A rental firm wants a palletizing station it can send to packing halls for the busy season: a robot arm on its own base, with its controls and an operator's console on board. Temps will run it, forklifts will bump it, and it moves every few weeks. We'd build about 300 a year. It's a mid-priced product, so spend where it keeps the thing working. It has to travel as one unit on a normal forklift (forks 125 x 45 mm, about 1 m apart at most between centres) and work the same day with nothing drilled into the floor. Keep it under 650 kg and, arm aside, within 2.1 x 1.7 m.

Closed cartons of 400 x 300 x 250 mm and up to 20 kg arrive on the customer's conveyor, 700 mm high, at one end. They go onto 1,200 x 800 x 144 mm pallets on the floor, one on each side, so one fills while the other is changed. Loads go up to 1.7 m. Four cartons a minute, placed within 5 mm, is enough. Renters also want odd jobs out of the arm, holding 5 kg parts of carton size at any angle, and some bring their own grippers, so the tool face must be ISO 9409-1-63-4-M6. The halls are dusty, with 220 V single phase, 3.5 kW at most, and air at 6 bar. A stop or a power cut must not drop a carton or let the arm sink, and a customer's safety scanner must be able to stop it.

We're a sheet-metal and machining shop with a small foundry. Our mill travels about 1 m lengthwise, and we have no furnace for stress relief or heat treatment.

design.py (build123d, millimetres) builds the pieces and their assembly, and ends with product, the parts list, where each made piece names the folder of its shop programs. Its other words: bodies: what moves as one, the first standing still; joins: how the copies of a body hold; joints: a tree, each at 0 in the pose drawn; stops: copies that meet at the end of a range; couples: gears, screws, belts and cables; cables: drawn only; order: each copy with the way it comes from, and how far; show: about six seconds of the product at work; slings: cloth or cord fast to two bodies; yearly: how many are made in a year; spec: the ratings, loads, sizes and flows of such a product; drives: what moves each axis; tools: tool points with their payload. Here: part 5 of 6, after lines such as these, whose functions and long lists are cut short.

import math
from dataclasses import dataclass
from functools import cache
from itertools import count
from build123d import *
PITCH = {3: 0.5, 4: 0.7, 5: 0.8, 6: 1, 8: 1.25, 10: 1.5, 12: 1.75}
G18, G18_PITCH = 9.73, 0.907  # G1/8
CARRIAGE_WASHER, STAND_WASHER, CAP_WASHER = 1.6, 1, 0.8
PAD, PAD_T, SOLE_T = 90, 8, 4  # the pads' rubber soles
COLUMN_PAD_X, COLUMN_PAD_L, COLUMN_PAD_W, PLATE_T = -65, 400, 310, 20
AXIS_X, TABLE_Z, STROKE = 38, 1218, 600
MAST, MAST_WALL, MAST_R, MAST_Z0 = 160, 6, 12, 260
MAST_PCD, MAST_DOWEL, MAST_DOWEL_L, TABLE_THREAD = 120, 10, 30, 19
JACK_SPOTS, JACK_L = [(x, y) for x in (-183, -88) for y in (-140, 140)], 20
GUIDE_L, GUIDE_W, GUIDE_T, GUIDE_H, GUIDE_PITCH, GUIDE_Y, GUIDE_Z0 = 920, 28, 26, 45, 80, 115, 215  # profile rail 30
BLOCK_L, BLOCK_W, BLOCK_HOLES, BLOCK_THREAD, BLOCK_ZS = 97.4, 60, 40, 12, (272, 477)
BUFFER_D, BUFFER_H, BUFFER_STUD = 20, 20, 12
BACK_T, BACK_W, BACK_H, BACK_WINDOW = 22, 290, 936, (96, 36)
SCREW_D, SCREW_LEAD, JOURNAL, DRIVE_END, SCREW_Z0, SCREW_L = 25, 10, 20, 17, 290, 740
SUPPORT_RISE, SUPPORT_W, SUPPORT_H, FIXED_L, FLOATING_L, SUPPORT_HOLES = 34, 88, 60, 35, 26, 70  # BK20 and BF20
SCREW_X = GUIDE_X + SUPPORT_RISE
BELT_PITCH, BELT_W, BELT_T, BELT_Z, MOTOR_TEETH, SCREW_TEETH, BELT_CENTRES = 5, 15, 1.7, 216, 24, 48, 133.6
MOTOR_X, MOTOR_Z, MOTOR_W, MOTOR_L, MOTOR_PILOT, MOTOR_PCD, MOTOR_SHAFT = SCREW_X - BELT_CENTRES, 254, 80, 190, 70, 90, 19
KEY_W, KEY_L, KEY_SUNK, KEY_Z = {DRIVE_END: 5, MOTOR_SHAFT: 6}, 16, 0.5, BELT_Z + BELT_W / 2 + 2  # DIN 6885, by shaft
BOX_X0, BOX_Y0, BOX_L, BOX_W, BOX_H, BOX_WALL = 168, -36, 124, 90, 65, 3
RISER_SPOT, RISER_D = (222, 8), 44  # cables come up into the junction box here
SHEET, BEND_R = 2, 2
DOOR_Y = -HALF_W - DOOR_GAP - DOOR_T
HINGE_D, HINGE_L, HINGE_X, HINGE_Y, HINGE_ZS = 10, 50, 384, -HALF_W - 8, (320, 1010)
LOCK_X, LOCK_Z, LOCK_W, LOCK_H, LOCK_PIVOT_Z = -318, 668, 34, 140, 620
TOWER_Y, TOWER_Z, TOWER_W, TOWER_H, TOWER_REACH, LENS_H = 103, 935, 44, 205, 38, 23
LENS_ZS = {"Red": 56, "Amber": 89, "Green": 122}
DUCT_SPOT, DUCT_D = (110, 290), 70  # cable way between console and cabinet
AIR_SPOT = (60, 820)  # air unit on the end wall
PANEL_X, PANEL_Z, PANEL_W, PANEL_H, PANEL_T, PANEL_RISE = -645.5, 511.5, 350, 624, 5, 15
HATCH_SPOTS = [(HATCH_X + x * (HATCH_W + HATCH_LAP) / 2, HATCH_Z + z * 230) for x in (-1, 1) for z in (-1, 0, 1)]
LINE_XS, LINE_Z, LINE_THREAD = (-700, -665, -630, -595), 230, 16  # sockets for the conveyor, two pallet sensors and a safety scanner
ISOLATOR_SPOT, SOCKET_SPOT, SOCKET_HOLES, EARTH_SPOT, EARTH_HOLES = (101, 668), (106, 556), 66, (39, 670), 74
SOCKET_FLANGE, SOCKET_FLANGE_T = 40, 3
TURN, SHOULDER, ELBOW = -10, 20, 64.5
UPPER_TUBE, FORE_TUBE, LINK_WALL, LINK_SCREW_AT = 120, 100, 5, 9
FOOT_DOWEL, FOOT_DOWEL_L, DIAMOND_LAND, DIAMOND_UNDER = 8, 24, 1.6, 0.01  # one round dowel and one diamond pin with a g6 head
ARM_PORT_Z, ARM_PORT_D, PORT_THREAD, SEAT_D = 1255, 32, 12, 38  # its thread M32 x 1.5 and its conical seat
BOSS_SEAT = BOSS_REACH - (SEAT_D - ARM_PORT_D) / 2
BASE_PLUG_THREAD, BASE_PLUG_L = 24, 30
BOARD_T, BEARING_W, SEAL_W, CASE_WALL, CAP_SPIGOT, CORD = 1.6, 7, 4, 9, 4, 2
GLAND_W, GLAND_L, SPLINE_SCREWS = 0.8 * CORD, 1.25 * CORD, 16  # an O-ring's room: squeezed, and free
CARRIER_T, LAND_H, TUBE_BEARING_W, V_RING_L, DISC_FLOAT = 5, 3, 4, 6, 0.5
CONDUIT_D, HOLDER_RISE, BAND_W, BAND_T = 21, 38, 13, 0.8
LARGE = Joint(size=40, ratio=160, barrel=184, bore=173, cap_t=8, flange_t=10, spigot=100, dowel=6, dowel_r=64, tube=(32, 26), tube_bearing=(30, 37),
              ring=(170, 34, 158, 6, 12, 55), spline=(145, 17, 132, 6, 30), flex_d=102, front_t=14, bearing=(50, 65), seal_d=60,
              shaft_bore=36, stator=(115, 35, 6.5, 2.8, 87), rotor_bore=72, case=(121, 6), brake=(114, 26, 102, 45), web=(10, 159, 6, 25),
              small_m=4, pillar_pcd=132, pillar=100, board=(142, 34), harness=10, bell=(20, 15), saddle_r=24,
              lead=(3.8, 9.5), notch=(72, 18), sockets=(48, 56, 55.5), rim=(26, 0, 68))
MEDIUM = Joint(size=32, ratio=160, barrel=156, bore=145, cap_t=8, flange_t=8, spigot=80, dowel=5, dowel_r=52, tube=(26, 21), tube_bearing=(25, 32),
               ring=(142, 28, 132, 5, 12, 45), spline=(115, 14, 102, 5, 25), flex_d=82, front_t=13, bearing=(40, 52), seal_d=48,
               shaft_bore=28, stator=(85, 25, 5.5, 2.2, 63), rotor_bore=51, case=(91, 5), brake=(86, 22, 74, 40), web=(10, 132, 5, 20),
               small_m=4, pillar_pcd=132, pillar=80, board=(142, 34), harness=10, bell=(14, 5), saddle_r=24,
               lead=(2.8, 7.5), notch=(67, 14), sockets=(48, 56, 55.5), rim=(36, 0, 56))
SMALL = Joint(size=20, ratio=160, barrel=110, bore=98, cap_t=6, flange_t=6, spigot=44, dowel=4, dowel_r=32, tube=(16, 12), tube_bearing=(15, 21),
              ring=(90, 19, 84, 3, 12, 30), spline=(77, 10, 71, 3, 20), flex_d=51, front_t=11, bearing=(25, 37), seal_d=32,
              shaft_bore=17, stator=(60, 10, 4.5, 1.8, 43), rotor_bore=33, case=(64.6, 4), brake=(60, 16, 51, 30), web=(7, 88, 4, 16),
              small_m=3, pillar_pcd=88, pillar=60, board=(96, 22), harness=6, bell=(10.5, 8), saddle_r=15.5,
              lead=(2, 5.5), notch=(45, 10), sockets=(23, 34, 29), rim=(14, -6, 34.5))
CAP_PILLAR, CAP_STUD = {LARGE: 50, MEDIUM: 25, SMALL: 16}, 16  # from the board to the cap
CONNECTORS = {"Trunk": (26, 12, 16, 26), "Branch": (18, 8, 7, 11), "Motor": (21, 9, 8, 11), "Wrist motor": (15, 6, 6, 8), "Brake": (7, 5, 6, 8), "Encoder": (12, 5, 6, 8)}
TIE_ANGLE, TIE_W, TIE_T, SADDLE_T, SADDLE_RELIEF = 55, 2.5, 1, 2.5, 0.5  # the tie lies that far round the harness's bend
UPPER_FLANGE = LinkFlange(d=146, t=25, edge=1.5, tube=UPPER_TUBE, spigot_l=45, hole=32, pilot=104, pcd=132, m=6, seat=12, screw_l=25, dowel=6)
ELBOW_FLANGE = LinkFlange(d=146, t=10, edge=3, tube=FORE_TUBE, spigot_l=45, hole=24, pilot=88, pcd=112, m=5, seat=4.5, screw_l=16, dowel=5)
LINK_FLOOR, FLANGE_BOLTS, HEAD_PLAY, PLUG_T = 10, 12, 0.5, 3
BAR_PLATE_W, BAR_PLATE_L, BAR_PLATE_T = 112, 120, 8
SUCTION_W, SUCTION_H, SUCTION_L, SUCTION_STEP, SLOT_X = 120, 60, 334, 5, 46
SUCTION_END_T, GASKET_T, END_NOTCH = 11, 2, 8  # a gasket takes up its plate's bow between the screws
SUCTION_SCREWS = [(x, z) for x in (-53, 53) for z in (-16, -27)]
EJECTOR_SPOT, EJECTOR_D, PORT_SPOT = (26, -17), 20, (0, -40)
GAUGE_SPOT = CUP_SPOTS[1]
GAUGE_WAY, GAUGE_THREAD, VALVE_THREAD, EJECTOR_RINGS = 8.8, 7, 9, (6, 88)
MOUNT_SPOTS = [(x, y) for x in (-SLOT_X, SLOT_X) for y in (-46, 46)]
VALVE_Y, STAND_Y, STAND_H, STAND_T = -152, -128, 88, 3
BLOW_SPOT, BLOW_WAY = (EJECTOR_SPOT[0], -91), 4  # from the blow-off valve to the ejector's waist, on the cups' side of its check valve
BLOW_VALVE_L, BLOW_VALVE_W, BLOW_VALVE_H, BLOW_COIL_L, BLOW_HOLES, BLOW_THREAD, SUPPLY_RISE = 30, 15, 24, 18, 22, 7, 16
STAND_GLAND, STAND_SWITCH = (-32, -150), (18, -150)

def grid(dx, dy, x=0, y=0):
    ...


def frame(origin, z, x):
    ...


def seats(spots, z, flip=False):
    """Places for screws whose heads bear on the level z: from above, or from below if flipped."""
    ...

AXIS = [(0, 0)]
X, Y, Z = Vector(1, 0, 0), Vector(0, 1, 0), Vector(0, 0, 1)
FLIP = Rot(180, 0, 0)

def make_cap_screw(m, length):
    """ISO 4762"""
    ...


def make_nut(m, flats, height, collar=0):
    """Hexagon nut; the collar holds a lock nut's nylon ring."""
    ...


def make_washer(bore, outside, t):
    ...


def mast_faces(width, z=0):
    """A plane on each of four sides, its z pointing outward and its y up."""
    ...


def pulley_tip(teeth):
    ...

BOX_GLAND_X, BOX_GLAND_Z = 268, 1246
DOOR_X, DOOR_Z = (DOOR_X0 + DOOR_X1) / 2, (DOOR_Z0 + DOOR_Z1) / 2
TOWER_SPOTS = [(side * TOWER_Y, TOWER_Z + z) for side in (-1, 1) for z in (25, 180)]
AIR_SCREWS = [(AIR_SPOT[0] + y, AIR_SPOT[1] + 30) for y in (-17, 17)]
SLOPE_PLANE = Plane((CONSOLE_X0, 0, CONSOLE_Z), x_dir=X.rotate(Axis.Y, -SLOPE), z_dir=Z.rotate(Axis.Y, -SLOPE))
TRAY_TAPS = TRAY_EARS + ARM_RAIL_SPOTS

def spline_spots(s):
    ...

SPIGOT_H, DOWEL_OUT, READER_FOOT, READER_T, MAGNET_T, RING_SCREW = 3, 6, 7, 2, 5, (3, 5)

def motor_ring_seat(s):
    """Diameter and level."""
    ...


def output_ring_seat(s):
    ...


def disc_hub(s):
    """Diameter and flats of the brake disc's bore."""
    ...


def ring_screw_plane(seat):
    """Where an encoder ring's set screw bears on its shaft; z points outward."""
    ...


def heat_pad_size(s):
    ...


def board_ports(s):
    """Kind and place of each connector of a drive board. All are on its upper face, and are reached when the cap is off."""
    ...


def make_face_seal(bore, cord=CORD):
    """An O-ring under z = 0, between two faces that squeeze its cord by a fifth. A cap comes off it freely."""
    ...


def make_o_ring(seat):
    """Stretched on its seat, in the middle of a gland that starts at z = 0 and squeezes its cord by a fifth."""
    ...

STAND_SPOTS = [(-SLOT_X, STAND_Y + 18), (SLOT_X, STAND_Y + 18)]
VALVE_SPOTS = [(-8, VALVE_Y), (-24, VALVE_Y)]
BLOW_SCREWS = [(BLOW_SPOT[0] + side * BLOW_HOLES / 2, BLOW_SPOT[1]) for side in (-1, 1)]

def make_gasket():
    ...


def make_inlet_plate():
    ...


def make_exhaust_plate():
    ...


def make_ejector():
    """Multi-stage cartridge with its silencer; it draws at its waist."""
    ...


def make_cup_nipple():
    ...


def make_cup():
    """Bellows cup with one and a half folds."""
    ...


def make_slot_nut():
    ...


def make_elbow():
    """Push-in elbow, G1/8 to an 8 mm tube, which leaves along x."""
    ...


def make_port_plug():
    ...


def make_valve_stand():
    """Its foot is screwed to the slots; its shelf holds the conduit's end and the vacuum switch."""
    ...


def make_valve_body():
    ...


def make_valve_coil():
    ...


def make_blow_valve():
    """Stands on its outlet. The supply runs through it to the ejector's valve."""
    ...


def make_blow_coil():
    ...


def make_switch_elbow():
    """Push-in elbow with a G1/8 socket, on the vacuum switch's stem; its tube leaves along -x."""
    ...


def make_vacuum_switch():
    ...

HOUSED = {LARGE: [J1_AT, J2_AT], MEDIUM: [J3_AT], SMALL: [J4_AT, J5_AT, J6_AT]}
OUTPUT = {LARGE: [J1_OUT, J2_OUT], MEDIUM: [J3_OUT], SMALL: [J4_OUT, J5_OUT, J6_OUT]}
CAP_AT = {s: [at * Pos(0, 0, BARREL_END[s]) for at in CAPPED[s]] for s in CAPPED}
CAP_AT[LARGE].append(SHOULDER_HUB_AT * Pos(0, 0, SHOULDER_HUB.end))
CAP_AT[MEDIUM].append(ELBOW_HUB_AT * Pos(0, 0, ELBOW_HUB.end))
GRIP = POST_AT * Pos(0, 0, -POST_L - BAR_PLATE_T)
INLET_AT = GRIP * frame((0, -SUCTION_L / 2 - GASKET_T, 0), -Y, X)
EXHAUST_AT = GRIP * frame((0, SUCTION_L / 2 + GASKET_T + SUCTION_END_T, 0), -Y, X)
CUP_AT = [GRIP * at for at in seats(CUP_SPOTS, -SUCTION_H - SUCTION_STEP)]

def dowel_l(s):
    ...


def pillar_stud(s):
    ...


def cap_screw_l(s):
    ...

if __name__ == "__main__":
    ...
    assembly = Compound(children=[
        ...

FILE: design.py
        *[GRIP * at * make_slot_nut() for at in seats(MOUNT_SPOTS + STAND_SPOTS, 0)],  # Slot nut
        *[GRIP * at * make_cap_screw(5, 16) for at in seats(MOUNT_SPOTS, BAR_PLATE_T)],  # Bar screw
        *[at * make_gasket() for at in (INLET_AT * Pos(0, 0, -GASKET_T), EXHAUST_AT * Pos(0, 0, SUCTION_END_T))],  # End gasket
        INLET_AT * make_inlet_plate(),  # Inlet plate-1
        EXHAUST_AT * make_exhaust_plate(),  # Exhaust plate-1
        *[at * make_cap_screw(4, 16) for at in [INLET_AT * a for a in seats(SUCTION_SCREWS, SUCTION_END_T - 4)] + [EXHAUST_AT * a for a in seats(SUCTION_SCREWS, 4, True)]],  # End plate screw
        GRIP * frame((EJECTOR_SPOT[0], -SUCTION_L / 2, EJECTOR_SPOT[1]), Y, X) * make_ejector(),  # Ejector-1
        *[GRIP * frame((EJECTOR_SPOT[0], z - SUCTION_L / 2, EJECTOR_SPOT[1]), Y, X) * make_o_ring(EJECTOR_D - 2 * GLAND_W) for z in EJECTOR_RINGS],  # Ejector seal
        *[at * make_elbow() for at in (INLET_AT * Pos(*EJECTOR_SPOT, SUCTION_END_T) * Rot(0, 0, 90), GRIP * Pos(*GAUGE_SPOT) * Rot(0, 0, -90))],  # Air elbow
        INLET_AT * Pos(*PORT_SPOT, SUCTION_END_T) * make_port_plug(),  # Port plug-1
        *[at * make_cup_nipple() for at in CUP_AT],  # Cup nipple
        *[at * make_cup() for at in CUP_AT],  # Suction cup
        GRIP * Pos(0, VALVE_Y) * make_valve_body(),  # Air valve-1
        GRIP * Pos(0, VALVE_Y) * make_valve_coil(),  # Valve coil-1
        GRIP * Pos(*BLOW_SPOT) * make_blow_valve(),  # Blow valve-1
        GRIP * Pos(*BLOW_SPOT) * make_blow_coil(),  # Blow valve coil-1
        GRIP * Pos(*BLOW_SPOT) * FLIP * make_face_seal(BLOW_WAY + 1, 1),  # Valve seal-1
        *[GRIP * at * make_cap_screw(3, 30) for at in seats(BLOW_SCREWS, BLOW_VALVE_H)],  # Blow valve screw
        *[GRIP * at * make_cap_screw(4, 35) for at in seats(VALVE_SPOTS, 28)],  # Valve screw

        GRIP * make_valve_stand(),  # Valve stand-1
        *[GRIP * at * make_washer(5.3, 10, STAND_WASHER) for at in seats(STAND_SPOTS, STAND_T)],  # Stand washer
        *[GRIP * at * make_cap_screw(5, 12) for at in seats(STAND_SPOTS, STAND_T + STAND_WASHER)],  # Stand screw
        GRIP * Pos(*STAND_SWITCH, STAND_H) * make_vacuum_switch(),  # Vacuum switch-1
        GRIP * frame((*STAND_SWITCH, STAND_H - STAND_T), -Z, X) * make_nut(G18, 14, 4),  # Switch nut-1
        GRIP * Pos(*STAND_SWITCH, STAND_H) * make_switch_elbow(),  # Switch elbow-1
    ])


# ======== The product

def copies(name, n=1, first=1):
    return [f"{name}-{k}" for k in range(first, first + n)]


def spot(at, *p):
    return [round(v, 3) for v in (at * Pos(*p)).position]


def way(at, *v):
    return [round(c, 6) for c in (at * Pos(*v)).position - at.position]


PIECES, BODIES, JOINS, JOINTS, COUPLES, DRIVES = {}, {"base": []}, [], [], [], []
STEEL, SHEET_STEEL, ALLOY = "mild steel S235", "steel DC01", "aluminium 6061-T6"
BLACK, WHITE, GREY, RED = "#1c1c1e paint", "#e6e7eb paint", "#4c5865 paint", "#a51d2d paint"


def made(material, finish, *names):
    for name in names:
        PIECES[name] = {"folder": name.lower().replace(" ", "_"), "material": material, "finish": finish}


def standard(label, *names):
    """Button heads, which show, are stainless."""
    for name in names:
        PIECES[name] = {"bought": label, **({"finish": "stainless steel"} if label.startswith("ISO7380") else {})}


def bought(name, label, material, finish, grams, *threads, **more):
    PIECES[name] = {"bought": label, "material": material, "finish": finish, "grams": grams, **more}
    if threads:
        PIECES[name]["threads"] = [t for some in threads for t in some]


def thread(spots, d, z0, z1, male=False, pitch=None, plane=Plane.XY):
    return [{"male": male, "d": d, "pitch": pitch or PITCH[d], "from": spot(plane.location, x, y, z0), "to": spot(plane.location, x, y, z1)} for x, y in spots]


def pillar(name, m, length, stud):
    bought(name, f"male-female hexagon standoff M{m} x {length} + {stud}, brass", "brass", "brass", round(0.0004 * m * m * 55 * length, 1),
           thread(AXIS, m, 0, -stud, True), thread(AXIS, m, length, length - 10))


def join(how, these, those):
    """Joins each of these to the one of those that has its place in the list, or to the only one."""
    JOINS.extend([a, those[k * len(those) // len(these)], how] for k, a in enumerate(these))


def carry(body, *lists):
    BODIES.setdefault(body, []).extend(c for some in lists for c in some)


def put(these, direction=None, travel=60, **more):
    return {"put": these, **({"from": [round(c, 6) for c in direction], "travel": travel} if direction else {}), **more}


def guide(these, *moves):
    """Puts copies in along several moves, listed from their place outward."""
    return {"put": these, "path": [[round(c, 3) for c in move] for move in moves]}


def aside(name, steps, direction=None, travel=60, then=None):
    """Builds a group by itself, then puts it in."""
    return [{"group": name, "steps": steps}, guide(["@" + name], direction * travel, then) if then else put(["@" + name], direction, travel)]


# ---- Base and lift
made(STEEL, BLACK, "Rail half", "Crossbar", "Base rib", "Fork sleeve", "Rail cap", "Crossbar cap", "Foot pad", "Deck", "Column pad", "Column foot",
     "Column plate", "Gusset", "Motor shelf", "Mast", "Carriage bar", "Buffer plate", "Lift table")
made(ALLOY, "aluminium", "Nut shelf")
made(STEEL, "blackened steel", "Mast cap")
bought("Foot bed", "steel-filled epoxy chocking resin, poured, 130 MPa in compression", "epoxy resin", "grey plastic", 150)
bought("Foot sole", f"anti-slip machine pad {PAD} x {PAD} x {SOLE_T}, NBR 80 Shore A, friction 0.7", "rubber NBR", "black rubber", 42)
standard("ISO4762 M12x40", "Frame bolt")
standard("ISO4762 M12x35", "Buffer plate bolt")
standard(f"ISO4026 M10x{JACK_L}", "Jack screw")
standard("ISO4762 M10x20", "Mast cap screw")
standard("ISO4762 M10x25", "Table screw", "Foot screw")
standard("ISO4762 M8x55", "Support screw")
standard("ISO4762 M8x35", "Carriage screw", "Shelf screw", "Brake plate screw")
standard("ISO4762 M8x30", "Rail screw")
standard("ISO4762 M4x40", "Screw brake screw")
standard(f"ISO2338 {MAST_DOWEL}x{MAST_DOWEL_L}", "Mast dowel")
standard(f"ISO2338 {FOOT_DOWEL}x{FOOT_DOWEL_L}", "Foot dowel")
bought("Foot diamond pin", f"straight locating pin {FOOT_DOWEL} x {FOOT_DOWEL_L}, hardened, shank m6, diamond head g6 with lands {DIAMOND_LAND} wide", "tool steel", "ground steel", 7)
standard("ISO4762 M6x25", "Nut screw")
standard("ISO4762 M5x25", "Lift motor screw")
standard("ISO7380 M4x8", "Guard screw")
standard("ISO7380 M4x12", "Chain wall screw")
standard("ISO10511 M4", "Chain nut")
standard("ISO4032 M6", "Holder nut")
standard("ISO4035 M12x1", "Sensor nut")
standard("ISO7089 M8", "Carriage washer", "Shelf washer")
made(STEEL, "zinc steel", "Nut strip", "Brake plate")
made(SHEET_STEEL, BLACK, "Rear guard", "Front guard")
standard("ISO4762 M4x8", "Chain screw")
standard("ISO4762 M4x16", "Board screw")
standard("ISO7380 M5x12", "Table fitting screw")
GUIDE = "profile rail and carriage 30, standard, 920 long, 38.7 kN"
bought("Guide rail", GUIDE, "bearing steel", "ground steel", 4110)
bought("Guide carriage", GUIDE, "bearing steel", "ground steel", 880, thread(grid(BLOCK_HOLES, BLOCK_HOLES), 8, GUIDE_H, GUIDE_H - BLOCK_THREAD))
BALL_SCREW = "ball screw and nut 25 x 10, thread 740 long, 29 kN"
bought("Ball screw", BALL_SCREW, "bearing steel", "bright steel", 2910, thread(AXIS, JOURNAL, -48, -FIXED_L + 2, True, 1))
bought("Ball nut", BALL_SCREW, "bearing steel", "grey steel", 572)
FIXED, FLOATING = "fixed bearing unit BK20 with two angular contact bearings 7004", "floating bearing unit BF20 with ball bearing 6004"
bought("Fixed support", FIXED, "steel", "blackened steel", 1150)
bought("Fixed support ring", FIXED, "bearing steel", "ground steel", 100)
bought("Floating support", FLOATING, "steel", "blackened steel", 690)
bought("Floating support ring", FLOATING, "bearing steel", "ground steel", 40)
bought("Shaft lock nut", "precision lock nut M20 x 1", "steel", "blackened steel", 32, thread(AXIS, JOURNAL, 0, -11, pitch=1))
HOLD = "spring-applied holding brake 5 N m with keyed hub 17, solenoid coil 24 V 11 W"
bought("Screw brake", HOLD, "steel", "zinc steel", 480)
bought("Screw brake rotor", HOLD, "steel with friction lining", "blackened steel", 70)
bought("Buffer", "rubber buffer 20 x 20 with stud M6", "rubber", "black rubber", 15, thread(AXIS, 6, 0, -BUFFER_STUD, True))
for name, teeth, bore, metal, grams in (("Screw pulley", SCREW_TEETH, DRIVE_END, "aluminium", 230), ("Motor pulley", MOTOR_TEETH, MOTOR_SHAFT, "steel", 120)):
    bought(name, f"timing pulley HTD 5M, {teeth} teeth, 15 mm belt, bore {bore} with keyway", metal, metal, grams,
           thread([(0, KEY_Z - BELT_Z + 1)], 4, pulley_tip(teeth) / 2, bore / 2 - 1, plane=Plane.XZ))
for name, w in zip(("Screw key", "Motor key"), KEY_W.values()):
    bought(name, f"parallel key DIN 6885 A {w} x {w} x {KEY_L}, round ends", "steel C45", "bright steel", round(w * w / 9))
standard("ISO4026 M4x6", "Pulley set screw")
bought("Timing belt", "timing belt round-tooth 5 mm, 15 wide, endless, 450 long, 90 teeth", "rubber", "black rubber", 23, flexible=True)
SERVO = "AC servo motor 80 mm, 230 V 1 kW, 3.2 N m at 3000 rpm, with 4 N m brake and absolute encoder"
bought("Lift motor", SERVO, "aluminium and steel", "black paint", 3700)
bought("Lift motor shaft", SERVO, "steel", "bright steel", 350)
bought("Limit sensor", "inductive sensor M12 x 1, 24 V, 4 mm", "brass", "nickel", 45, thread(AXIS, 12, -BACK_T - 10, GUIDE_H - 4, True, 1))
bought("Cable chain end", "end link with bracket, for cable chain 20 x 54", "PA6", "black plastic", 42)
bought("Bellows", "folding bellows of coated fabric 410 x 300, 48 to 680 long, with a hook-and-loop seam and self-adhesive end folds", "fabric", "black fabric", 900, flexible=True)
BOX = "junction box 124 x 90 x 65 with push-on lid"
bought("Junction box", BOX, "aluminium", "aluminium", 300, thread([(BOX_GLAND_X, BOX_GLAND_Z - TABLE_Z)], 20, -BOX_Y0, -BOX_Y0 - BOX_WALL, pitch=1.5, plane=Plane.XZ))
bought("Junction lid", BOX, "aluminium", "aluminium", 150)
BASE_CONNECTOR = "keyed circular hybrid connector, 2 poles 60 A, earth and 4 poles 3 A"
bought("Base socket", BASE_CONNECTOR, "zinc", "black paint", 110, thread(AXIS, ARM_PORT_D, 0, -PORT_THREAD, True, 1.5),
       thread(AXIS, BASE_PLUG_THREAD, BOX_X0 - AXIS_X - BOSS_SEAT + 4, BOX_X0 - AXIS_X - BOSS_SEAT + 14, True, 1))
bought("Base plug", BASE_CONNECTOR, "zinc", "nickel", 60, thread(AXIS, BASE_PLUG_THREAD, 4, 14, pitch=1))
bought("Riser grommet", f"open grommet {RISER_D} for {PLATE_T + BOX_WALL} mm", "rubber EPDM", "black rubber", 10)
bought("Conduit gland", "conduit fitting M20 x 1.5 for 21 mm conduit", "PA6", "black plastic", 14, thread(AXIS, 20, 0, -8, True, 1.5))
bought("Gland nut", "lock nut M20 x 1.5", "brass", "nickel", 7, thread(AXIS, 20, 0, -4, pitch=1.5))
made("stainless steel 304", "stainless steel", "Holder stay", "Valve stand")

RAILS, SLEEVES, RIBS = copies("Rail half", 6), copies("Fork sleeve", 6), copies("Base rib", 6)
PADS, SOLES = copies("Foot pad", 8), copies("Foot sole", 8)
# MIG welds
join("weld", RAILS + copies("Crossbar cap", 2) + PADS[6:] + ["Deck-1"], ["Crossbar-1"])
for halves in (RAILS[::2], RAILS[1::2]):
    for some in (SLEEVES, copies("Rail cap", 3), ["Deck-1"] * 3):
        join("weld", some, halves)
join("weld", RAILS[::2], RAILS[1::2])
join("weld", RIBS, RAILS[1:4:2])
join("weld", RIBS, RAILS[2::2])
for halves in (RAILS[::4], RAILS[1::4]):
    join("weld", PADS[:6], halves * 3)
join("glue", SOLES, PADS)  # the station is levelled with shims under them
join("weld", [*RAILS[2:4], *RIBS[1:3], *RIBS[4:]], ["Column pad-1"])
join("weld", ["Column foot-1", "Motor shelf-1", *copies("Gusset", 2)], ["Column plate-1"])
join("weld", copies("Gusset", 2), ["Column foot-1"])
join("glue", ["Foot bed-1"], ["Column pad-1"])  # the foot and the bolts are waxed, and come off it
BARS = copies("Carriage bar", 2)
join("weld", BARS, ["Mast-1"])
join("press", ["Fixed support ring-1", "Floating support ring-1", "Screw brake rotor-1"], ["Ball screw-1"])
FOOT_PINS = ["Foot dowel-1", "Foot diamond pin-1"]  # the diamond pin is pressed in with its lands square to the line between the two
join("press", copies("Mast dowel", 2) + FOOT_PINS, ["Mast cap-1", "Lift table-1"])
carry("mast", ["Mast-1", *BARS, "Mast cap-1", "Nut shelf-1", "Ball nut-1", "Lift table-1", "Junction box-1", "Junction lid-1", "Base socket-1", "Base plug-1", "Conduit gland-1", "Holder stay-1",
               "Conduit holder-1", "Holder nut-1", "Riser grommet-1", "Column-1", "Earth stud-7", "Cable chain end-1"], copies("Guide carriage", 4), copies("Carriage screw", 16), copies("Carriage washer", 16),
      copies("Nut screw", 6), copies("Chain screw", 2), copies("Mast dowel", 2), FOOT_PINS,
      copies("Mast cap screw", 8), copies("Shelf screw", 4), copies("Shelf washer", 4), copies("Buffer", 2, 3),
      copies("Table screw", 8), copies("Table fitting screw", 5), copies("Foot screw", 8), copies("Board screw", 4))
carry("ball screw", ["Ball screw-1", "Fixed support ring-1", "Floating support ring-1", "Shaft lock nut-1", "Screw pulley-1", "Screw brake rotor-1", "Pulley set screw-1"],
      copies("Screw key", 2))
carry("lift rotor", ["Lift motor shaft-1", "Motor pulley-1", "Motor key-1", "Pulley set screw-2"])
JOINTS += [{"name": "lift", "type": "slide", "on": "base", "moves": "mast", "at": [AXIS_X, 0, TABLE_Z], "axis": [0, 0, 1], "range": [0, STROKE]},
           {"name": "ball screw", "type": "hinge", "on": "base", "moves": "ball screw", "at": [SCREW_X, 0, SCREW_Z0], "axis": [0, 0, 1]},
           {"name": "lift rotor", "type": "hinge", "on": "base", "moves": "lift rotor", "at": [MOTOR_X, 0, MOTOR_Z], "axis": [0, 0, 1]}]
COUPLES += [{"follows": "ball screw", "drive": "lift", "ratio": -360 / SCREW_LEAD, "between": ["Ball screw-1", "Ball nut-1"], "unit": True},
            {"follows": "lift rotor", "drive": "ball screw", "between": ["Motor pulley-1", "Screw pulley-1"], "belt": "Timing belt-1"}]
DRIVES += [{"joint": "lift", "by": ["Lift motor-1", "Lift motor shaft-1"], "rated": 3000, "peak": 9000, "speed": 100, "brake": True}]

LIFT_ORDER = [
    *aside("base frame", [
        put(RAILS[2:3]), put(RAILS[3:4], Y), put(SLEEVES[2:4], Y, 110), put(RIBS[:3], -Y), put(RIBS[3:], Y), *[put([RAILS[k]], -Y if k < 2 else Y) for k in (1, 0, 4, 5)],
        put(SLEEVES[:2], -Y, 110), put(SLEEVES[4:], Y, 110), put(["Crossbar-1"], X), put(copies("Rail cap", 3), -X), put(["Crossbar cap-1"], -Y), put(["Crossbar cap-2"], Y),
        put(PADS, -Z), put(["Column pad-1"], Z), put(["Deck-1"], Z), put(["Earth stud-8"], Z), put(SOLES, -Z)]),
    # The frame is welded whole and stress-relieved before its seats are milled. Its bolts are drawn tight when the bed has cured
    *aside("lift frame", [put(["Column plate-1"]), put(["Motor shelf-1"], -X), put(copies("Gusset", 2), -X), put(["Column foot-1"], -Z), put(["Earth stud-3"], Y),
                          put(copies("Jack screw", 4), Z, 25)], Z),
    put(copies("Frame bolt", 6), Z), put(["Foot bed-1"], in_place="poured"),
    put(["Buffer plate-1"], X), put(copies("Buffer plate bolt", 2), Z), put(copies("Buffer", 2), Z, 20),
    put(copies("Guide rail", 2), X), put(copies("Rail screw", 24), X, 45), put(copies("Guide carriage", 4), Z, 950), put(copies("Limit sensor", 2), -X, 80),
    put(copies("Sensor nut", 2), -X, 20),
    *aside("screw", [
        put(["Ball screw-1", "Ball nut-1"]), *aside("shelf", [put(["Nut shelf-1"]), put(copies("Buffer", 2, 3), Z, 20)], Z, 780), put(copies("Nut screw", 6), -Z, 30),
        put(["Fixed support-1", "Fixed support ring-1"], -Z, 90), put(["Shaft lock nut-1"], -Z),
        put(["Screw key-1"], Y), put(["Screw pulley-1"], -Z), put(["Pulley set screw-1"], -Y),
        put(["Floating support-1", "Floating support ring-1"], Z, 80), put(["Brake plate-1"], Z),
        put(["Screw key-2"], Y), put(["Screw brake-1", "Screw brake rotor-1"], Z), put(copies("Screw brake screw", 3), Z, 45)], X, 260),
    put(copies("Support screw", 6), X), put(copies("Brake plate screw", 2), -X, 40),
    *aside("mast", [
        put(["Mast-1"]), put(BARS, -X), put(["Earth stud-7"], X), *aside("mast cap", [put(["Mast cap-1"]), put(copies("Mast dowel", 2), Z, 20)], Z),
        *[put(copies("Mast cap screw", 2, 2 * k + 1), wall.z_dir, 25) for k, wall in enumerate(mast_faces(MAST))]], X, 260),
    put(copies("Carriage washer", 16) + copies("Shelf washer", 4), X, 10), put(copies("Carriage screw", 16) + copies("Shelf screw", 4), X, 40),
    *aside("lift motor", [put(["Lift motor-1", "Lift motor shaft-1"]), put(["Motor key-1"], Y), put(["Motor pulley-1"], -Z), put(["Pulley set screw-2"], -Y)], Z),
    put(["Timing belt-1"], in_place="wound"),  # it is endless, and is slipped under the shafts' ends with the motor lifted
    put(copies("Nut strip", 2), -X, 90), put(copies("Lift motor screw", 4), Z, 30),
    put(copies("Rear guard", 2), -X, 135), put(["Front guard-1"], X, 260), put(copies("Guard screw", 4), -X, 20), put(copies("Guard screw", 2, 5), X, 20)]

# ---- Cabinet and console
made(SHEET_STEEL, WHITE, "Cabinet flange", "Cabinet wall", "Cabinet face", "Mounting tray", "Door", "Console front", "Console near side", "Console far side", "Service cover")
made("aluminium 5052-H32", "aluminium", "Device panel")
made(STEEL, WHITE, "Door stile", "Door rail")
standard("ISO7380 M5x8", "Deck screw")
standard("CLINCH M4", "Clinch nut")
standard("ISO7380 M5x10", "Panel screw")
standard("ISO7380 M4x8", "Tower screw", "Air unit screw", "Tray screw", "Cover screw", "Device screw")
standard("ISO7380 M4x10", "Earth bar screw")
standard("ISO7380 M3x6", "Socket screw")
pillar("Panel pillar", 5, PANEL_RISE, 6)
bought("Door seal", "self-adhesive seal of soft PU foam 10 x 5.5, 10 kPa when squeezed by a quarter", "foam", "black foam", 20)
bought("Duct grommet", f"open grommet {DUCT_D} for {SHEET} mm", "rubber EPDM", "black rubber", 10)
bought("Earth stud", "earth stud M5 with contact flange 20, to weld on, with ring lug, toothed lock washer and nut", STEEL, "copper", 10)
HINGE = "lift-off cabinet hinge 10 x 50 with weld tails"
bought("Hinge pin half", HINGE, STEEL, WHITE, 19)
bought("Hinge socket half", HINGE, STEEL, WHITE, 11)
LOCK = "flush swing-handle cabinet lock 140 x 34 with key"
bought("Door lock", LOCK, "zinc", "black paint", 190)
bought("Lock bracket", LOCK, "zinc", "zinc", 100)
bought("Lock barrel", LOCK, "zinc", "chrome", 40)
bought("Lock tongue", LOCK, "steel", "zinc steel", 25)
TOWER = "wall signal tower, three LED tiers, 24 V 3 W"
bought("Signal tower", TOWER, "ABS", "chrome", 230, thread([(0, z - TOWER_Z) for _, z in TOWER_SPOTS[:2]], 4, 0, 9))
TINTS = {"Red": "#b3202c plastic", "Amber": "#d9801e plastic", "Green": "#12957c plastic", "White": "white plastic"}
for tint in LENS_ZS:
    bought(f"{tint} tower lens", TOWER, "PC", TINTS[tint], 10)
bought("Air unit", "filter regulator G1/2 with shut-off and 24 V pressure switch, 10 bar", "aluminium", "aluminium", 660, thread([(y - AIR_SPOT[0], z - AIR_SPOT[1]) for y, z in AIR_SCREWS], 4, 0, 10))
bought("Arm supply", "enclosed power supply 48 V 3000 W, 62 A, fan cooled", "aluminium", "aluminium", 4000)
bought("Braking chopper", "shunt regulator for 48 V, from 54 V, with its own resistor 2 ohm 200 W, peak 1.4 kW", "aluminium", "aluminium", 900)
bought("Arm rail", "DIN rail TS 35 x 7.5", "steel", "zinc steel", 44)
bought("Arm breaker", "DC circuit breaker two-pole C40, 60 V, with rail clip", "PA6 V0", "white plastic", 230)
bought("Arm terminals", "rail terminals, three of 6 mm2, one of them earthed, and six double-deck of 1.5 mm2, one with a 5 A diode, with rail clip", "PA6 V0", "grey plastic", 130)
bought("Lift drive", "servo drive 230 V 1 kW with safe torque off and 2 A brake output", "PC-ABS V0", "dark grey plastic", 1500)
bought("Brake resistor", "braking resistor 50 ohm 200 W", "aluminium", "aluminium", 550)
bought("Controller", "robot controller 24 V 60 W with CAN, Ethernet, 16 inputs and 16 outputs", "steel", "dark grey paint", 3500)
bought("Mains filter", "mains filter 250 V 20 A", "steel", "zinc steel", 500)
bought("Device rail", "DIN rail TS 35 x 7.5", "steel", "zinc steel", 105)
bought("Breaker", "circuit breaker two-pole C20, 230 V, with rail clip", "PA6 V0", "white plastic", 230)
bought("Contactor", "contactor 25 A with mirror contact, coil 24 V, with rail clip", "PA6 V0", "grey plastic", 480)
bought("Safety relay", "two-channel safety relay 24 V with delayed outputs and manual reset, with rail clip", "PA6 V0", "yellow plastic", 200)
bought("Logic supply", "slim rail power supply 24 V 240 W, 10 A, with rail clip", "aluminium", "aluminium", 600)
bought("Terminal strip", "twelve rail terminals 2.5 mm2, two of them earthed to the rail and two fused at 5 A, with rail clip", "PA6 V0", "grey plastic", 120)
M22_BODY, M22_NUT = thread(AXIS, 22, -1, -16, True, 1.5), thread(AXIS, 22, -SHEET, -SHEET - 16, pitch=1.5)
LIT, BUTTON, BUZZER = "lit metal push button 22 mm, 24 V, 1 NO", "industrial push button 22 mm, 24 V, 1 NO and 2 NC", "panel buzzer 22 mm, 24 V"
bought("Lit button", LIT, "stainless steel", "stainless steel", 25, M22_BODY)
bought("Button body", BUTTON, "zinc", "chrome", 25, M22_BODY)
for tint in ("Green", "Red", "Amber"):
    bought(f"{tint} lit cap", LIT, "PC", TINTS[tint], 2)
for tint in ("White", "Green", "Red"):
    bought(f"{tint} button cap", BUTTON, "PC", TINTS[tint], 3)
STOP = "emergency stop button 22 mm to IEC 60947-5-5, latching, twist to release, 24 V, 2 NC with direct opening"
bought("Emergency stop", STOP, "PC", "#d0202a plastic", 18)
bought("Stop body", STOP, "zinc", "chrome", 25, M22_BODY)
bought("Stop ring", "emergency stop ring 60", "PVC", "yellow plastic", 5)
bought("Legend holder", "legend holder 30 x 50", "PA6", "black plastic", 2)
bought("Buzzer", BUZZER, "PA6", "black plastic", 12, M22_BODY)
for name, label in (("Lit contact block", LIT), ("Contact block", BUTTON), ("Stop contact block", STOP), ("Buzzer terminals", BUZZER)):
    bought(name, label, "PA6 V0", "grey plastic", 35, M22_NUT)
ISOLATOR = "main switch two-pole 32 A 230 V, centre fixing"
bought("Isolator plate", ISOLATOR, "PC", "#f2b705 plastic", 35, M22_BODY)
bought("Isolator knob", ISOLATOR, "PC", "#d0202a plastic", 20)
bought("Isolator", "switch body two-pole 32 A 230 V", "PA6 V0", "grey plastic", 150, M22_NUT)
SOCKET, PLUG = "circular socket 28, 16 poles, with flange and back plate", "circular plug 28, 16 poles, with boot"
bought("Pendant socket", SOCKET, "zinc", "nickel", 190, thread(AXIS, 28, 1 + SOCKET_FLANGE_T, 14 + SOCKET_FLANGE_T, True, 1.5), thread(grid(SOCKET_HOLES, SOCKET_HOLES), 3, -SHEET, -SHEET - 4))
bought("Socket flange", SOCKET, "zinc", "chrome", 18)
bought("Pendant plug", PLUG, "zinc", "chrome", 120, thread(AXIS, 28, 1, 14, pitch=1.5))
bought("Plug boot", PLUG, "rubber", "black rubber", 2)
bought("Line socket", "panel socket M12, 8 poles, 30 V 2 A, with thread M16 x 1.5", "brass", "nickel", 25, thread(AXIS, LINE_THREAD, 0, -10, True, 1.5))
bought("Line socket nut", "lock nut M16 x 1.5", "brass", "nickel", 3, thread(AXIS, LINE_THREAD, 0, 3, pitch=1.5))
bought("Dust cap", "dust cap 28 on a chain", "zinc", "chrome", 20)
bought("Earth bar", "earth bar, six ways", "brass", "brass", 60, thread([(0, side * EARTH_HOLES / 2) for side in (-1, 1)], 4, -SHEET, -SHEET - 10))
bought("Filter fan", "clip-in filter fan 150 x 150, 24 V 6 W", "ABS V0", "#d4d2d0 plastic", 450)
bought("Mains inlet", "circular power inlet, three poles, 250 V 25 A", "PA6 V0", "black plastic", 70, thread(AXIS, 32, -1, -14, True, 1.5))
bought("Inlet nut", "lock nut M32 x 1.5", "brass", "nickel", 22, thread(AXIS, 32, 0, -6, pitch=1.5))
PENDANT = "teach pendant with 7 inch screen, key switch, latching emergency stop, brake release key and rubber feet, 24 V"
bought("Pendant", PENDANT, "PC-ABS", "#39424d plastic", 1050)
bought("Pendant screen", PENDANT, "glass", "#cfe3f2 plastic", 120)
bought("Pendant boot", PENDANT, "rubber", "black rubber", 9)
bought("Pendant stop ring", PENDANT, "PVC", "yellow plastic", 3)
bought("Pendant stop", PENDANT, "PC", "#d0202a plastic", 12)

# Stitched MIG seams, ground flush outside
join("weld", ["Cabinet flange-1", "Cabinet face-1", "Mounting tray-1"], ["Cabinet wall-1"])
join("weld", ["Cabinet flange-1", *copies("Hinge pin half", 2)], ["Cabinet face-1"])
DOOR_FRAME = copies("Door stile", 2) + copies("Door rail", 2)
join("weld", copies("Hinge socket half", 2) + DOOR_FRAME, ["Door-1"])
join("weld", copies("Earth stud", 8), ["Cabinet wall-1", "Cabinet wall-1", "Gusset-2", "Door-1", "Service cover-1", "Console front-1", "Mast-1", "Deck-1"])  # stud welds, masked from the powder
TRAY_NUTS, HATCH_NUTS = copies("Clinch nut", len(TRAY_TAPS)), copies("Clinch nut", len(HATCH_SPOTS), len(TRAY_TAPS) + 1)
join("press", TRAY_NUTS, ["Mounting tray-1"])
join("press", HATCH_NUTS, ["Console far side-1"])
join("glue", ["Door seal-1"] * 4, DOOR_FRAME)
join("weld", ["Console near side-1", "Console far side-1"], ["Console front-1"])
join("glue", ["Bellows-1"] * 2, ["Cabinet face-1", "Lift table-1"])
join("clamp", ["Filter fan-1"], ["Console front-1"])
ON_RAIL = ["Breaker-1", *copies("Contactor", 2), "Safety relay-1", "Logic supply-1", "Terminal strip-1"]
join("clamp", ON_RAIL, ["Device rail-1"])
join("clamp", ["Arm breaker-1", "Arm terminals-1"], ["Arm rail-1"])
join("rests", ["Pendant-1"], ["Console front-1"])
carry("door", ["Door-1", "Door seal-1", "Door lock-1", "Lock bracket-1", "Earth stud-4"], copies("Hinge socket half", 2), DOOR_FRAME)
carry("latch", ["Lock barrel-1", "Lock tongue-1"])
JOINTS += [{"name": "door", "type": "hinge", "on": "base", "moves": "door", "at": [HINGE_X, HINGE_Y, DOOR_Z], "axis": [0, 0, 1], "range": [0, 180],
            "after": {"latch": 90}, "lifts_off": True},
           {"name": "latch", "type": "hinge", "on": "door", "moves": "latch", "at": [LOCK_X, DOOR_Y, LOCK_PIVOT_Z], "axis": [0, 1, 0], "range": [0, 90],
            "holds_by": ["Lock barrel-1", "Door lock-1"]}]

UPHILL = SLOPE_PLANE.z_dir
TOP_CAPS = ["Green lit cap-1", "Green lit cap-2", "Red lit cap-1", "Amber lit cap-1", "Green lit cap-3"]
FRONT_CAPS = ["White button cap-1", "Green button cap-1", "Red button cap-1"]
CABINET_ORDER = [
    *aside("cabinet", [
        put(["Cabinet flange-1"]), put(["Cabinet wall-1"], Z), put(["Earth stud-1"], -Y), put(["Earth stud-2"], -X), put(["Duct grommet-1"], -X),
        *aside("tray", [put(["Mounting tray-1"]), put(TRAY_NUTS, Y, 20)], -Y), put(["Cabinet face-1"], Z), put(copies("Hinge pin half", 2), -Y),
        put(["Arm supply-1", "Lift drive-1", "Brake resistor-1", "Braking chopper-1"], -Y, 20),
        *aside("arm rail", [put(["Arm rail-1"]), put(["Arm breaker-1"], X, 130), put(["Arm terminals-1"], X, 130)], -Y, 20), guide(copies("Tray screw", len(TRAY_TAPS)), Y * -200, Z * -1000),
        *[put([f"Signal tower-{k}", *[f"{tint} tower lens-{k}" for tint in LENS_ZS]], -X) for k in (1, 2)], guide(copies("Tower screw", 4), X * 40, Z * -1000),
        put(["Air unit-1"], X), guide(copies("Air unit screw", 2), X * -60, Y * -300)], Z, 1060),
    guide(["Cable chain end-1"], X * 20, Y * -300), guide(["Cable chain end-2"], X * -60, Y * -300), guide(copies("Chain screw", 2), X * 20, Y * -300),
    put(copies("Chain wall screw", 2), X, 20), guide(copies("Chain nut", 2), X * -60, Y * -300),
    *aside("console", [
        put(["Console front-1"]), put(["Console near side-1"], -Y), put(["Console far side-1"], Y), put(HATCH_NUTS, -Y, 20), put(["Earth stud-6"], X),
        put(copies("Legend holder", 5, 4), UPHILL, 30),
        *[put([f"Lit button-{k + 1}", cap], UPHILL, 30) for k, cap in enumerate(TOP_CAPS)], put(copies("Lit contact block", 5), -UPHILL, 20),
        put([*copies("Legend holder", 3), "Stop ring-1", "Buzzer-1", "Filter fan-1"], -X, 70),
        *[put([f"Button body-{k + 1}", cap], -X, 30) for k, cap in enumerate(FRONT_CAPS)], put(["Stop body-1", "Emergency stop-1"], -X, 30), put(["Isolator plate-1", "Isolator knob-1"], -X, 30),
        put([*copies("Contact block", 3), "Stop contact block-1", "Buzzer terminals-1", "Isolator-1", "Pendant socket-1", "Earth bar-1"], X, 520),
        put(["Socket flange-1"], -X, 30), put(copies("Socket screw", 4) + copies("Earth bar screw", 2), -X, 20),
        put(["Mains inlet-1"], Y, 30), guide(["Inlet nut-1"], Y * -30, X * 420), put(copies("Line socket", 4), Y, 30), guide(copies("Line socket nut", 4), Y * -30, X * 420),
        *aside("device panel", [
            put(["Device panel-1"]), put(copies("Panel pillar", 4), -Y, 20), put(["Device rail-1", "Controller-1", "Mains filter-1"], Y), put(copies("Device screw", 6), Y, 20),
            *[put([device], X, 330) for device in ON_RAIL]], X, 450),
        put(copies("Panel screw", 4), -Y, 20)], -X, 100),
    put(copies("Deck screw", 16), Z, 10), *aside("cover", [put(["Service cover-1"]), put(["Earth stud-5"], -Y)], Y), put(copies("Cover screw", 6), Y, 20),
    *aside("door", [put(["Door-1"]), put(copies("Hinge socket half", 2), X), put(DOOR_FRAME[:2], Y), put([*DOOR_FRAME[2:], "Earth stud-4"], Y),
                    put(["Door seal-1"], Y), put(["Door lock-1", "Lock barrel-1"], -Y), put(["Lock bracket-1"], Y)], Z, 18, Y * -100),
    guide(["Lock tongue-1"], Y * 15, X * 520, Y * 180, Z * 700),
    put(["Pendant-1", "Pendant screen-1", "Pendant boot-1", "Pendant stop ring-1", "Pendant stop-1"], UPHILL), put(["Dust cap-1"], -X, 30), put(["Pendant plug-1", "Plug boot-1"], -X, 30),
    put(["Bellows-1"], Z), put(["Lift table-1"], Z), put(copies("Table screw", 8) + FOOT_PINS, Z, 40)]

# ---- Joints. Their screws are of class 12.9; these and the lift's are set with threadlocker
# For each size, in N m: the reducer's limits for average torque and for repeated peaks, the motor's rated and peak torque, the brake's torque
RATINGS = {LARGE: (586, 841, 6, 17, 8), MEDIUM: (281, 484, 2.6, 7.3, 4), SMALL: (64, 120, 0.5, 1.4, 1)}
SWING_HOLD = 3  # J1's brake carries no weight; one as strong as J2's could tip the base or throw off the carton
EFFICIENCY = 0.7
BRAKE_WATTS = {LARGE: 20, MEDIUM: 14, SMALL: 8}  # to pull in; the board then halves the voltage, and a quarter of that holds the brake open
# Grams of flexspline, circular spline, wave generator, stack, one winding end, rotor, brake, its disc, one bearing, the cable tube's bearing
GRAMS = {LARGE: (2000, 2300, 800, 769, 185, 514, 1250, 150, 51, 8), MEDIUM: (1200, 1050, 400, 315, 95, 217, 620, 85, 33, 7), SMALL: (360, 370, 90, 70, 24, 40, 210, 32, 22, 4)}
O_RINGS = {LARGE: 170, MEDIUM: 142, SMALL: 96}  # free bores: 2 to 3 % under the caps' spigots
for s in RATINGS:
    n, (rated, peak, motor, _, hold), grams = s.size, RATINGS[s], GRAMS[s]
    made(ALLOY, "aluminium", f"Output flange {n}", f"Cable tube {n}", f"Front flange {n}", f"Motor case {n}", f"Board carrier {n}")
    made(ALLOY, GREY, f"Cap {n}")
    made("alloy steel 42CrMo4", "ground steel", f"Rotor shaft {n}")
    made("FR4", "green", f"Drive board {n}")
    made("PA12", "white plastic", f"Harness saddle {n}")
    reducer = f"strain wave reducer, high-torque hat unit {n} with crossed roller bearing, {s.ratio} to 1, average torque to {rated} N m, peak {peak} N m"
    bought(f"Flexspline {n}", reducer, "alloy steel", "bright steel", grams[0])
    bought(f"Circular spline {n}", reducer, "alloy steel", "grey steel", grams[1], thread(spline_spots(s), s.spline[3], s.z_spline, s.z_spline - s.spline[1]))
    bought(f"Wave generator {n}", reducer, "bearing steel", "bright steel", grams[2])
    frameless = f"frameless torque motor {s.stator[0]} x {s.stator[1]}, bore {s.rotor_bore}, {motor} N m, 48 V"
    bought(f"Stator {n}", frameless, "laminated silicon steel", "steel", grams[3])
    bought(f"Winding {n}", frameless, "copper, potted", "copper", grams[4])
    bought(f"Rotor {n}", frameless, "steel ring with neodymium magnets", "nickel", grams[5])
    bought(f"Lead bush {n}", f"open grommet {s.lead_hole:g} for {CASE_WALL} mm", "silicone", "white rubber", 0.2)
    bought(f"Harness bush {n}", f"slit strain-relief bush with bell mouth, grips a {s.harness} mm cable in a {s.tube[1]} bore", "rubber CR", "black rubber", round(s.tube[1] ** 3 / 1300))
    bought(f"Harness tie {n}", f"heat-stabilised harness tie, {TIE_W} wide, toothed outside, 80 N", "pa66", "black plastic", 0.3, flexible=True)
    standard("ISO10642 M3x8", f"Saddle screw {n}")
    bought(f"Cap washer {n}", f"sealing washer M{s.small_m} x {CAP_WASHER}", "PA6", "black plastic", 0.1)
    for kind, torque in [("Brake", hold)] + [("Swing brake", SWING_HOLD)] * (s is LARGE):
        brake = f"hollow spring-applied brake {torque} N m, solenoid coil 24 V {BRAKE_WATTS[s]} W, floating disc for a square hub {disc_hub(s)[1]}"
        bought(f"{kind} {n}", brake, "steel", "zinc steel", grams[6])
        bought(f"{kind} disc {n}", brake, "steel with friction lining", "blackened steel", grams[7])
    bearing = f"thin section bearing {s.bearing[0]} x {s.bearing[1]} x {BEARING_W}, radial, shielded, clearance C4"
    bought(f"Bearing outer ring {n}", bearing, "bearing steel", "ground steel", 0.6 * grams[8])
    bought(f"Bearing inner ring {n}", bearing, "bearing steel", "ground steel", 0.4 * grams[8])
    bearing = f"thin section bearing {s.tube_bearing[0]} x {s.tube_bearing[1]} x {TUBE_BEARING_W}, radial, shielded"
    bought(f"Tube bearing outer ring {n}", bearing, "bearing steel", "ground steel", round(0.6 * grams[9], 1))
    bought(f"Tube bearing inner ring {n}", bearing, "bearing steel", "ground steel", round(0.4 * grams[9], 1))
    bought(f"Tube seal {n}", f"V-ring seal for shaft {s.tube[0]}, NBR", "rubber NBR", "black rubber", 1)
    bought(f"Heat pad {n}", "self-adhesive thermal gap pad {} x {} x {}, 3 W/m K".format(*heat_pad_size(s), LAND_H + 0.5), "silicone", "grey rubber", round(math.prod(heat_pad_size(s)) / 100))
    encoder = f"dual magnetic encoder {s.brake[0]}, 5 V, motor 17 bit, output absolute 19 bit"
    bought(f"Encoder reader {n}", encoder, "FR4", "green plastic", round(s.brake[0] ** 2 / 320))
    for ring, seat in (("Motor", motor_ring_seat(s)), ("Output", output_ring_seat(s))):
        bought(f"{ring} encoder ring {n}", encoder, "steel with ferrite track", "blackened steel", round(seat[0] + 4), thread(AXIS, RING_SCREW[0], 7.5, 0, plane=ring_screw_plane(seat)))
        standard("ISO4026 M{}x{}".format(*RING_SCREW), f"{ring} ring screw {n}")
    bought(f"Shaft seal {n}", f"rotary shaft seal {s.bearing[0]} x {s.seal_d} x {SEAL_W}, NBR", "rubber NBR", "black rubber", 3)
    bought(f"Joint seal {n}", f"outward lip seal {s.ring[0]} x {s.bore}, NBR", "rubber NBR", "black rubber", 3)
    bought(f"Cap seal {n}", f"O-ring {O_RINGS[s]} x {CORD}, NBR", "rubber NBR", "black rubber", 2)
    standard(f"ISO2338 {s.dowel}x{dowel_l(s)}", f"Output dowel {n}", f"Housing dowel {n}")
    standard(f"ISO4762 M{s.ring[3]}x{s.ring[5]}", f"Output screw {n}")
    standard(f"ISO4762 M{s.spline[3]}x{s.spline[4]}", f"Motor screw {n}")
    standard(f"ISO4762 M{s.small_m}x{s.brake[3]}", f"Brake screw {n}")
    standard(f"ISO4762 M{s.web[2]}x{s.web[3]}", f"Housing screw {n}")
    standard(f"ISO4762 M{s.small_m}x{cap_screw_l(s)}", f"Cap screw {n}")
    pillar(f"Board pillar {n}", s.small_m, s.pillar, pillar_stud(s))
    pillar(f"Cap pillar {n}", s.small_m, CAP_PILLAR[s], CAP_STUD)

for kind, rating in (("Trunk", "2 poles 60 A and 4 poles 3 A"), ("Branch", "2 poles 20 A and 4 poles 2 A"), ("Motor", "3 poles 60 A"), ("Wrist motor", "3 poles 15 A"),
                     ("Brake", "2 poles 3 A"), ("Encoder", "8 poles 1 A")):
    for part in ("socket", "plug"):
        bought(f"{kind} {part}", f"keyed wire-to-board connector, {rating}", "PA6 V0", "yellow plastic" if part == "plug" else "black plastic", round(math.prod(CONNECTORS[kind][:3]) / 900, 1))
NUMBERS = {kind: count(1) for kind in CONNECTORS}


class Axle:
    """One joint of the arm: its copies, bodies, joins, drive and steps of assembly."""

    def __init__(self, name, s, k, housing, output, limits, pose, speed, sense, housing_moves=False):
        self.name, self.s, self.k, self.at = name, s, k, HOUSED[s][k]
        self.back = Vector(way(self.at, 0, 0, 1))
        self.housing, self.output, of, harness = housing, output, self.of, self.of_harness
        carry(output, *[of(p) for p in ("Output flange", "Cable tube", "Tube seal", "Joint seal", "Output dowel", "Flexspline", "Output encoder ring", "Output ring screw",
                                        "Tube bearing inner ring")], harness("Harness bush"), of("Output screw", s.ring[4]))
        carry(housing, *[of(p) for p in ("Circular spline", "Front flange", "Housing dowel", "Shaft seal", "Stator", "Motor case", "Lead bush", "Brake", "Encoder reader",
                                         "Board carrier", "Tube bearing outer ring", "Heat pad", "Drive board")], harness("Harness saddle"), harness("Harness tie"), harness("Saddle screw", 2),
              of("Bearing outer ring", 2), of("Winding", 2), of("Motor screw", SPLINE_SCREWS), of("Brake screw", 3), of("Housing screw", 8), of("Board pillar", 4))
        carry(name + " rotor", *[of(p) for p in ("Rotor shaft", "Rotor", "Wave generator", "Brake disc", "Motor encoder ring", "Motor ring screw")], of("Bearing inner ring", 2))
        join("press", of("Output dowel") + of("Cable tube"), of("Output flange"))
        join("press", of("Housing dowel") + of("Shaft seal"), of("Front flange"))
        # Only the rotor's inner rings are pressed. Its rear bearing floats in the motor case, and the cable tube slides in its bearing
        join("press", of("Wave generator") + of("Bearing inner ring", 2), of("Rotor shaft"))
        join("glue", of("Bearing outer ring", 2)[:1] + of("Tube bearing outer ring"), of("Front flange") + of("Board carrier"))
        join("press", of("Tube seal") + harness("Harness bush"), of("Cable tube"))
        join("tie", harness("Harness tie"), harness("Harness saddle"))
        join("glue", of("Rotor") + of("Stator") + of("Joint seal"), of("Rotor shaft") + of("Motor case") + of("Output flange"))  # retaining compound
        join("glue", of("Heat pad"), of("Board carrier"))
        # Each connector: its socket, its plug and its place
        numbered = [(kind, next(NUMBERS[kind]), self.at * place) for kind, place in board_ports(s).values()]
        self.ports = [(f"{kind} socket-{n}", f"{kind} plug-{n}", at) for kind, n, at in numbered]
        carry(housing, *[port[:2] for port in self.ports])
        join("solder", [port[0] for port in self.ports], of("Drive board"))
        join("press", [port[1] for port in self.ports], [port[0] for port in self.ports])  # they latch
        inner, outer = (output, housing) if housing_moves else (housing, output)
        axis, centre = [round(c, 6) for c in self.back * sense], spot(self.at, 0, 0, 0)
        JOINTS.append({"name": name, "type": "hinge", "on": inner, "moves": outer, "at": centre, "axis": axis, "range": [limits[0] - pose, limits[1] - pose]})
        JOINTS.append({"name": name + " rotor", "type": "hinge", "on": housing, "moves": name + " rotor", "at": centre, "axis": axis})
        COUPLES.append({"follows": name + " rotor", "drive": name, "ratio": s.ratio if housing_moves else -s.ratio, "between": of("Wave generator") + of("Flexspline"), "unit": True})
        rated, peak, motor, motor_peak, _ = RATINGS[s]
        DRIVES.append({"joint": name, "by": of("Stator") + of("Rotor"), "rated": round(min(rated, motor * s.ratio * EFFICIENCY)),
                       "peak": round(min(peak, motor_peak * s.ratio * EFFICIENCY)), "speed": speed, "brake": True})

    def of(self, piece, n=1):
        if self.s is LARGE and piece in ("Brake", "Brake disc"):  # J1's brake is weaker than J2's
            return copies(("Swing " + piece.lower() if self.name == "J1" else piece) + f" {self.s.size}")
        return copies(f"{piece} {self.s.size}", n, self.k * n + 1)

    def of_harness(self, piece, n=1):
        """The harness ends on J6's board, so that joint has nothing to grip it."""
        return self.of(piece, n) if self.name != "J6" else []

    def drive_steps(self):
        """Builds the drive on the link that it is screwed to."""
        of, back, name = self.of, self.back, self.name
        outer, inner = of("Bearing outer ring", 2), of("Bearing inner ring", 2)
        return [
            *aside(name + " output", [put(of("Output flange")), put(of("Cable tube") + of("Joint seal"), back, 20), put(of("Output dowel") + self.of_harness("Harness bush"), -back, 30),
                                      put(of("Tube seal"), back, 160)], back, 20),
            put(of("Flexspline") + of("Circular spline"), back, 190), put(of("Output screw", self.s.ring[4]), back),
            *aside(name + " motor", [
                put(of("Rotor shaft")), put(of("Rotor"), back, 90), put([outer[0], inner[0]], -back), put([outer[1], inner[1]], back),
                *aside(name + " front", [put(of("Front flange")), put(of("Shaft seal") + of("Housing dowel"), back, 20)], -back),
                *aside(name + " stator", [put(of("Motor case")), put(of("Lead bush"), -back), put(of("Stator") + of("Winding", 2), -back)], back, 100),
                put(of("Wave generator"), -back, 30)], back, 160),
            put(of("Motor screw", SPLINE_SCREWS), back, 40), put(of("Brake") + of("Brake disc"), back), put(of("Motor encoder ring"), back, 30),
            put(of("Motor ring screw"), way(self.at, 0, 1, 0), 15), put(of("Encoder reader"), back, 30), put(of("Brake screw", 3), back),
            put(of("Output encoder ring"), back, 20), put(of("Output ring screw"), way(OUTPUT[self.s][self.k], 0, 1, 0), 15)]

    def closing_steps(self):
        """Screws the drive into its housing, adds its carrier and its board, plugs the leads in from the open end, and ties the harness."""
        of, back, ties = self.of, self.back, self.of_harness("Harness tie")
        carrier = [put(of("Board carrier")), put(of("Tube bearing outer ring") + of("Tube bearing inner ring"), back, 20), put(of("Heat pad"), back, 20),
                   *[put(of("Harness saddle"), back, 20), put(of("Saddle screw", 2), back, 20)] * len(ties)]
        board = [put(of("Drive board")), put([socket for socket, _, _ in self.ports], back, 20)]
        plugs = [guide([plug], Vector(way(at, 0, 0, 1)) * (CONNECTORS[kind][2] - 1), back * 80) for (kind, _), (_, plug, at) in zip(board_ports(self.s).values(), self.ports)]
        return [put(of("Housing screw", 8), back, 190), put(of("Board pillar", 4), back, 190), *aside(self.name + " carrier", carrier, back, 100),
                *aside(self.name + " board", board, back, 100), *plugs, *[put([tie], in_place="tied") for tie in ties]]


def cap_steps(s, k, body, pillars=True):
    """The O-ring goes on the cap's spigot first."""
    back = way(CAP_AT[s][k], 0, 0, 1)
    posts, seal, cap, washers, screws = (copies(f"{p} {s.size}", n, k * n + 1) for p, n in (("Cap pillar", 4), ("Cap seal", 1), ("Cap", 1), ("Cap washer", 4), ("Cap screw", 4)))
    carry(body, posts * pillars, seal, cap, washers, screws)
    return [*[put(posts, back, 80)] * pillars, *aside(f"cap {s.size} {k + 1}", [put(cap), put(seal, -Vector(back), 20)], back, 20), put(washers, back, 20), put(screws, back, 20)]


# The controller keeps these ranges, and keeps the tool out of the cabinet and the arm
J1 = Axle("J1", LARGE, 0, "mast", "shoulder", (-170, 170), TURN, 120, -1)
J2 = Axle("J2", LARGE, 1, "shoulder", "upper arm", (-35, 215), SHOULDER, 120, 1)
J3 = Axle("J3", MEDIUM, 0, "forearm", "upper arm", (-150, 150), -ELBOW, 120, 1, housing_moves=True)
J4 = Axle("J4", SMALL, 0, "forearm", "wrist", (-170, 170), ELBOW - SHOULDER, 180, 1)
J5 = Axle("J5", SMALL, 1, "wrist", "hand", (-170, 170), 0, 180, -1)
J6 = Axle("J6", SMALL, 2, "hand", "tool", (-170, 170), -TURN, 180, 1)

# ---- Links
# The castings go out to be heat-treated to T6 before they are machined; the shop has no such step
made("aluminium A356", GREY, "Column", "Shoulder housing", "Shoulder hub", "Elbow hub", "Elbow housing", "Pitch housing", "Roll housing", "Tool housing")
made(ALLOY, GREY, "Upper arm flange", "Elbow flange", "Upper arm tube", "Forearm tube")
standard(f"ISO4762 M{UPPER_FLANGE.m}x{UPPER_FLANGE.screw_l}", "Upper flange screw")
standard(f"ISO4762 M{ELBOW_FLANGE.m}x{ELBOW_FLANGE.screw_l}", "Fore flange screw")
bought("Counterbore cap", f"flush push-in cap for an M{UPPER_FLANGE.m} counterbore", "TPE", "#4c5865 plastic", 0.2)
for link, f, s, grams in (("Upper arm", UPPER_FLANGE, LARGE, 10), ("Forearm", ELBOW_FLANGE, SMALL, 6)):
    bought(link + " bush", f"slit strain-relief insert, grips a {s.harness} mm cable in a {f.hole} bore", "rubber CR", "black rubber", grams)
standard(f"ISO2338 {UPPER_FLANGE.dowel}x{LINK_FLOOR + DOWEL_OUT}", "Upper flange dowel")
standard(f"ISO2338 {ELBOW_FLANGE.dowel}x{LINK_FLOOR + DOWEL_OUT}", "Fore flange dowel")
standard("ISO10642 M4x12", "Link screw")
for link, d in (("Upper arm", UPPER_TUBE), ("Forearm", FORE_TUBE)):
    label = f"band clamp {d} x {BAND_W} with saddle M6"
    bought(link + " band", label, "stainless steel", "stainless steel", d / 4, flexible=True)
    bought(link + " saddle", label, "stainless steel", "stainless steel", 22, thread(AXIS, 6, d / 2 + 16, d / 2 + 6, plane=Plane.YZ))
bought("Conduit holder", "conduit holder 21 with stud M6", "PA6", "black plastic", 14, thread(AXIS, 6, 16 - HOLDER_RISE, 8 - HOLDER_RISE, True, plane=Plane.YZ))
LINK_FLANGES, LINK_TUBES = [*copies("Upper arm flange", 2), "Elbow flange-1"], ["Upper arm tube-1", "Forearm tube-1"]
FLANGE_SCREWS, BANDS = copies("Upper flange screw", 2 * FLANGE_BOLTS) + copies("Fore flange screw", FLANGE_BOLTS), copies("Upper arm band", 2) + copies("Forearm band", 2)
SADDLES = copies("Upper arm saddle", 2) + copies("Forearm saddle", 2)
LINK_HOUSINGS = ["Shoulder hub-1", "Elbow hub-1", "Elbow housing-1", "Pitch housing-1"]
LINK_DOWELS = copies("Upper flange dowel", 2) + ["Fore flange dowel-1"]
LINK_BUSHES, BORE_CAPS = copies("Upper arm bush", 2) + copies("Forearm bush", 2), copies("Counterbore cap", 2 * FLANGE_BOLTS)
join("press", LINK_DOWELS, LINK_FLANGES)
SPIGOTS = LINK_FLANGES + LINK_HOUSINGS[3:]
join("glue", SPIGOTS, LINK_TUBES)
join("press", LINK_BUSHES, SPIGOTS)
join("press", BORE_CAPS, LINK_FLANGES[:2])
join("clamp", BANDS, LINK_TUBES)
carry("shoulder", ["Shoulder housing-1"])
carry("wrist", ["Roll housing-1"])
carry("hand", ["Tool housing-1"])
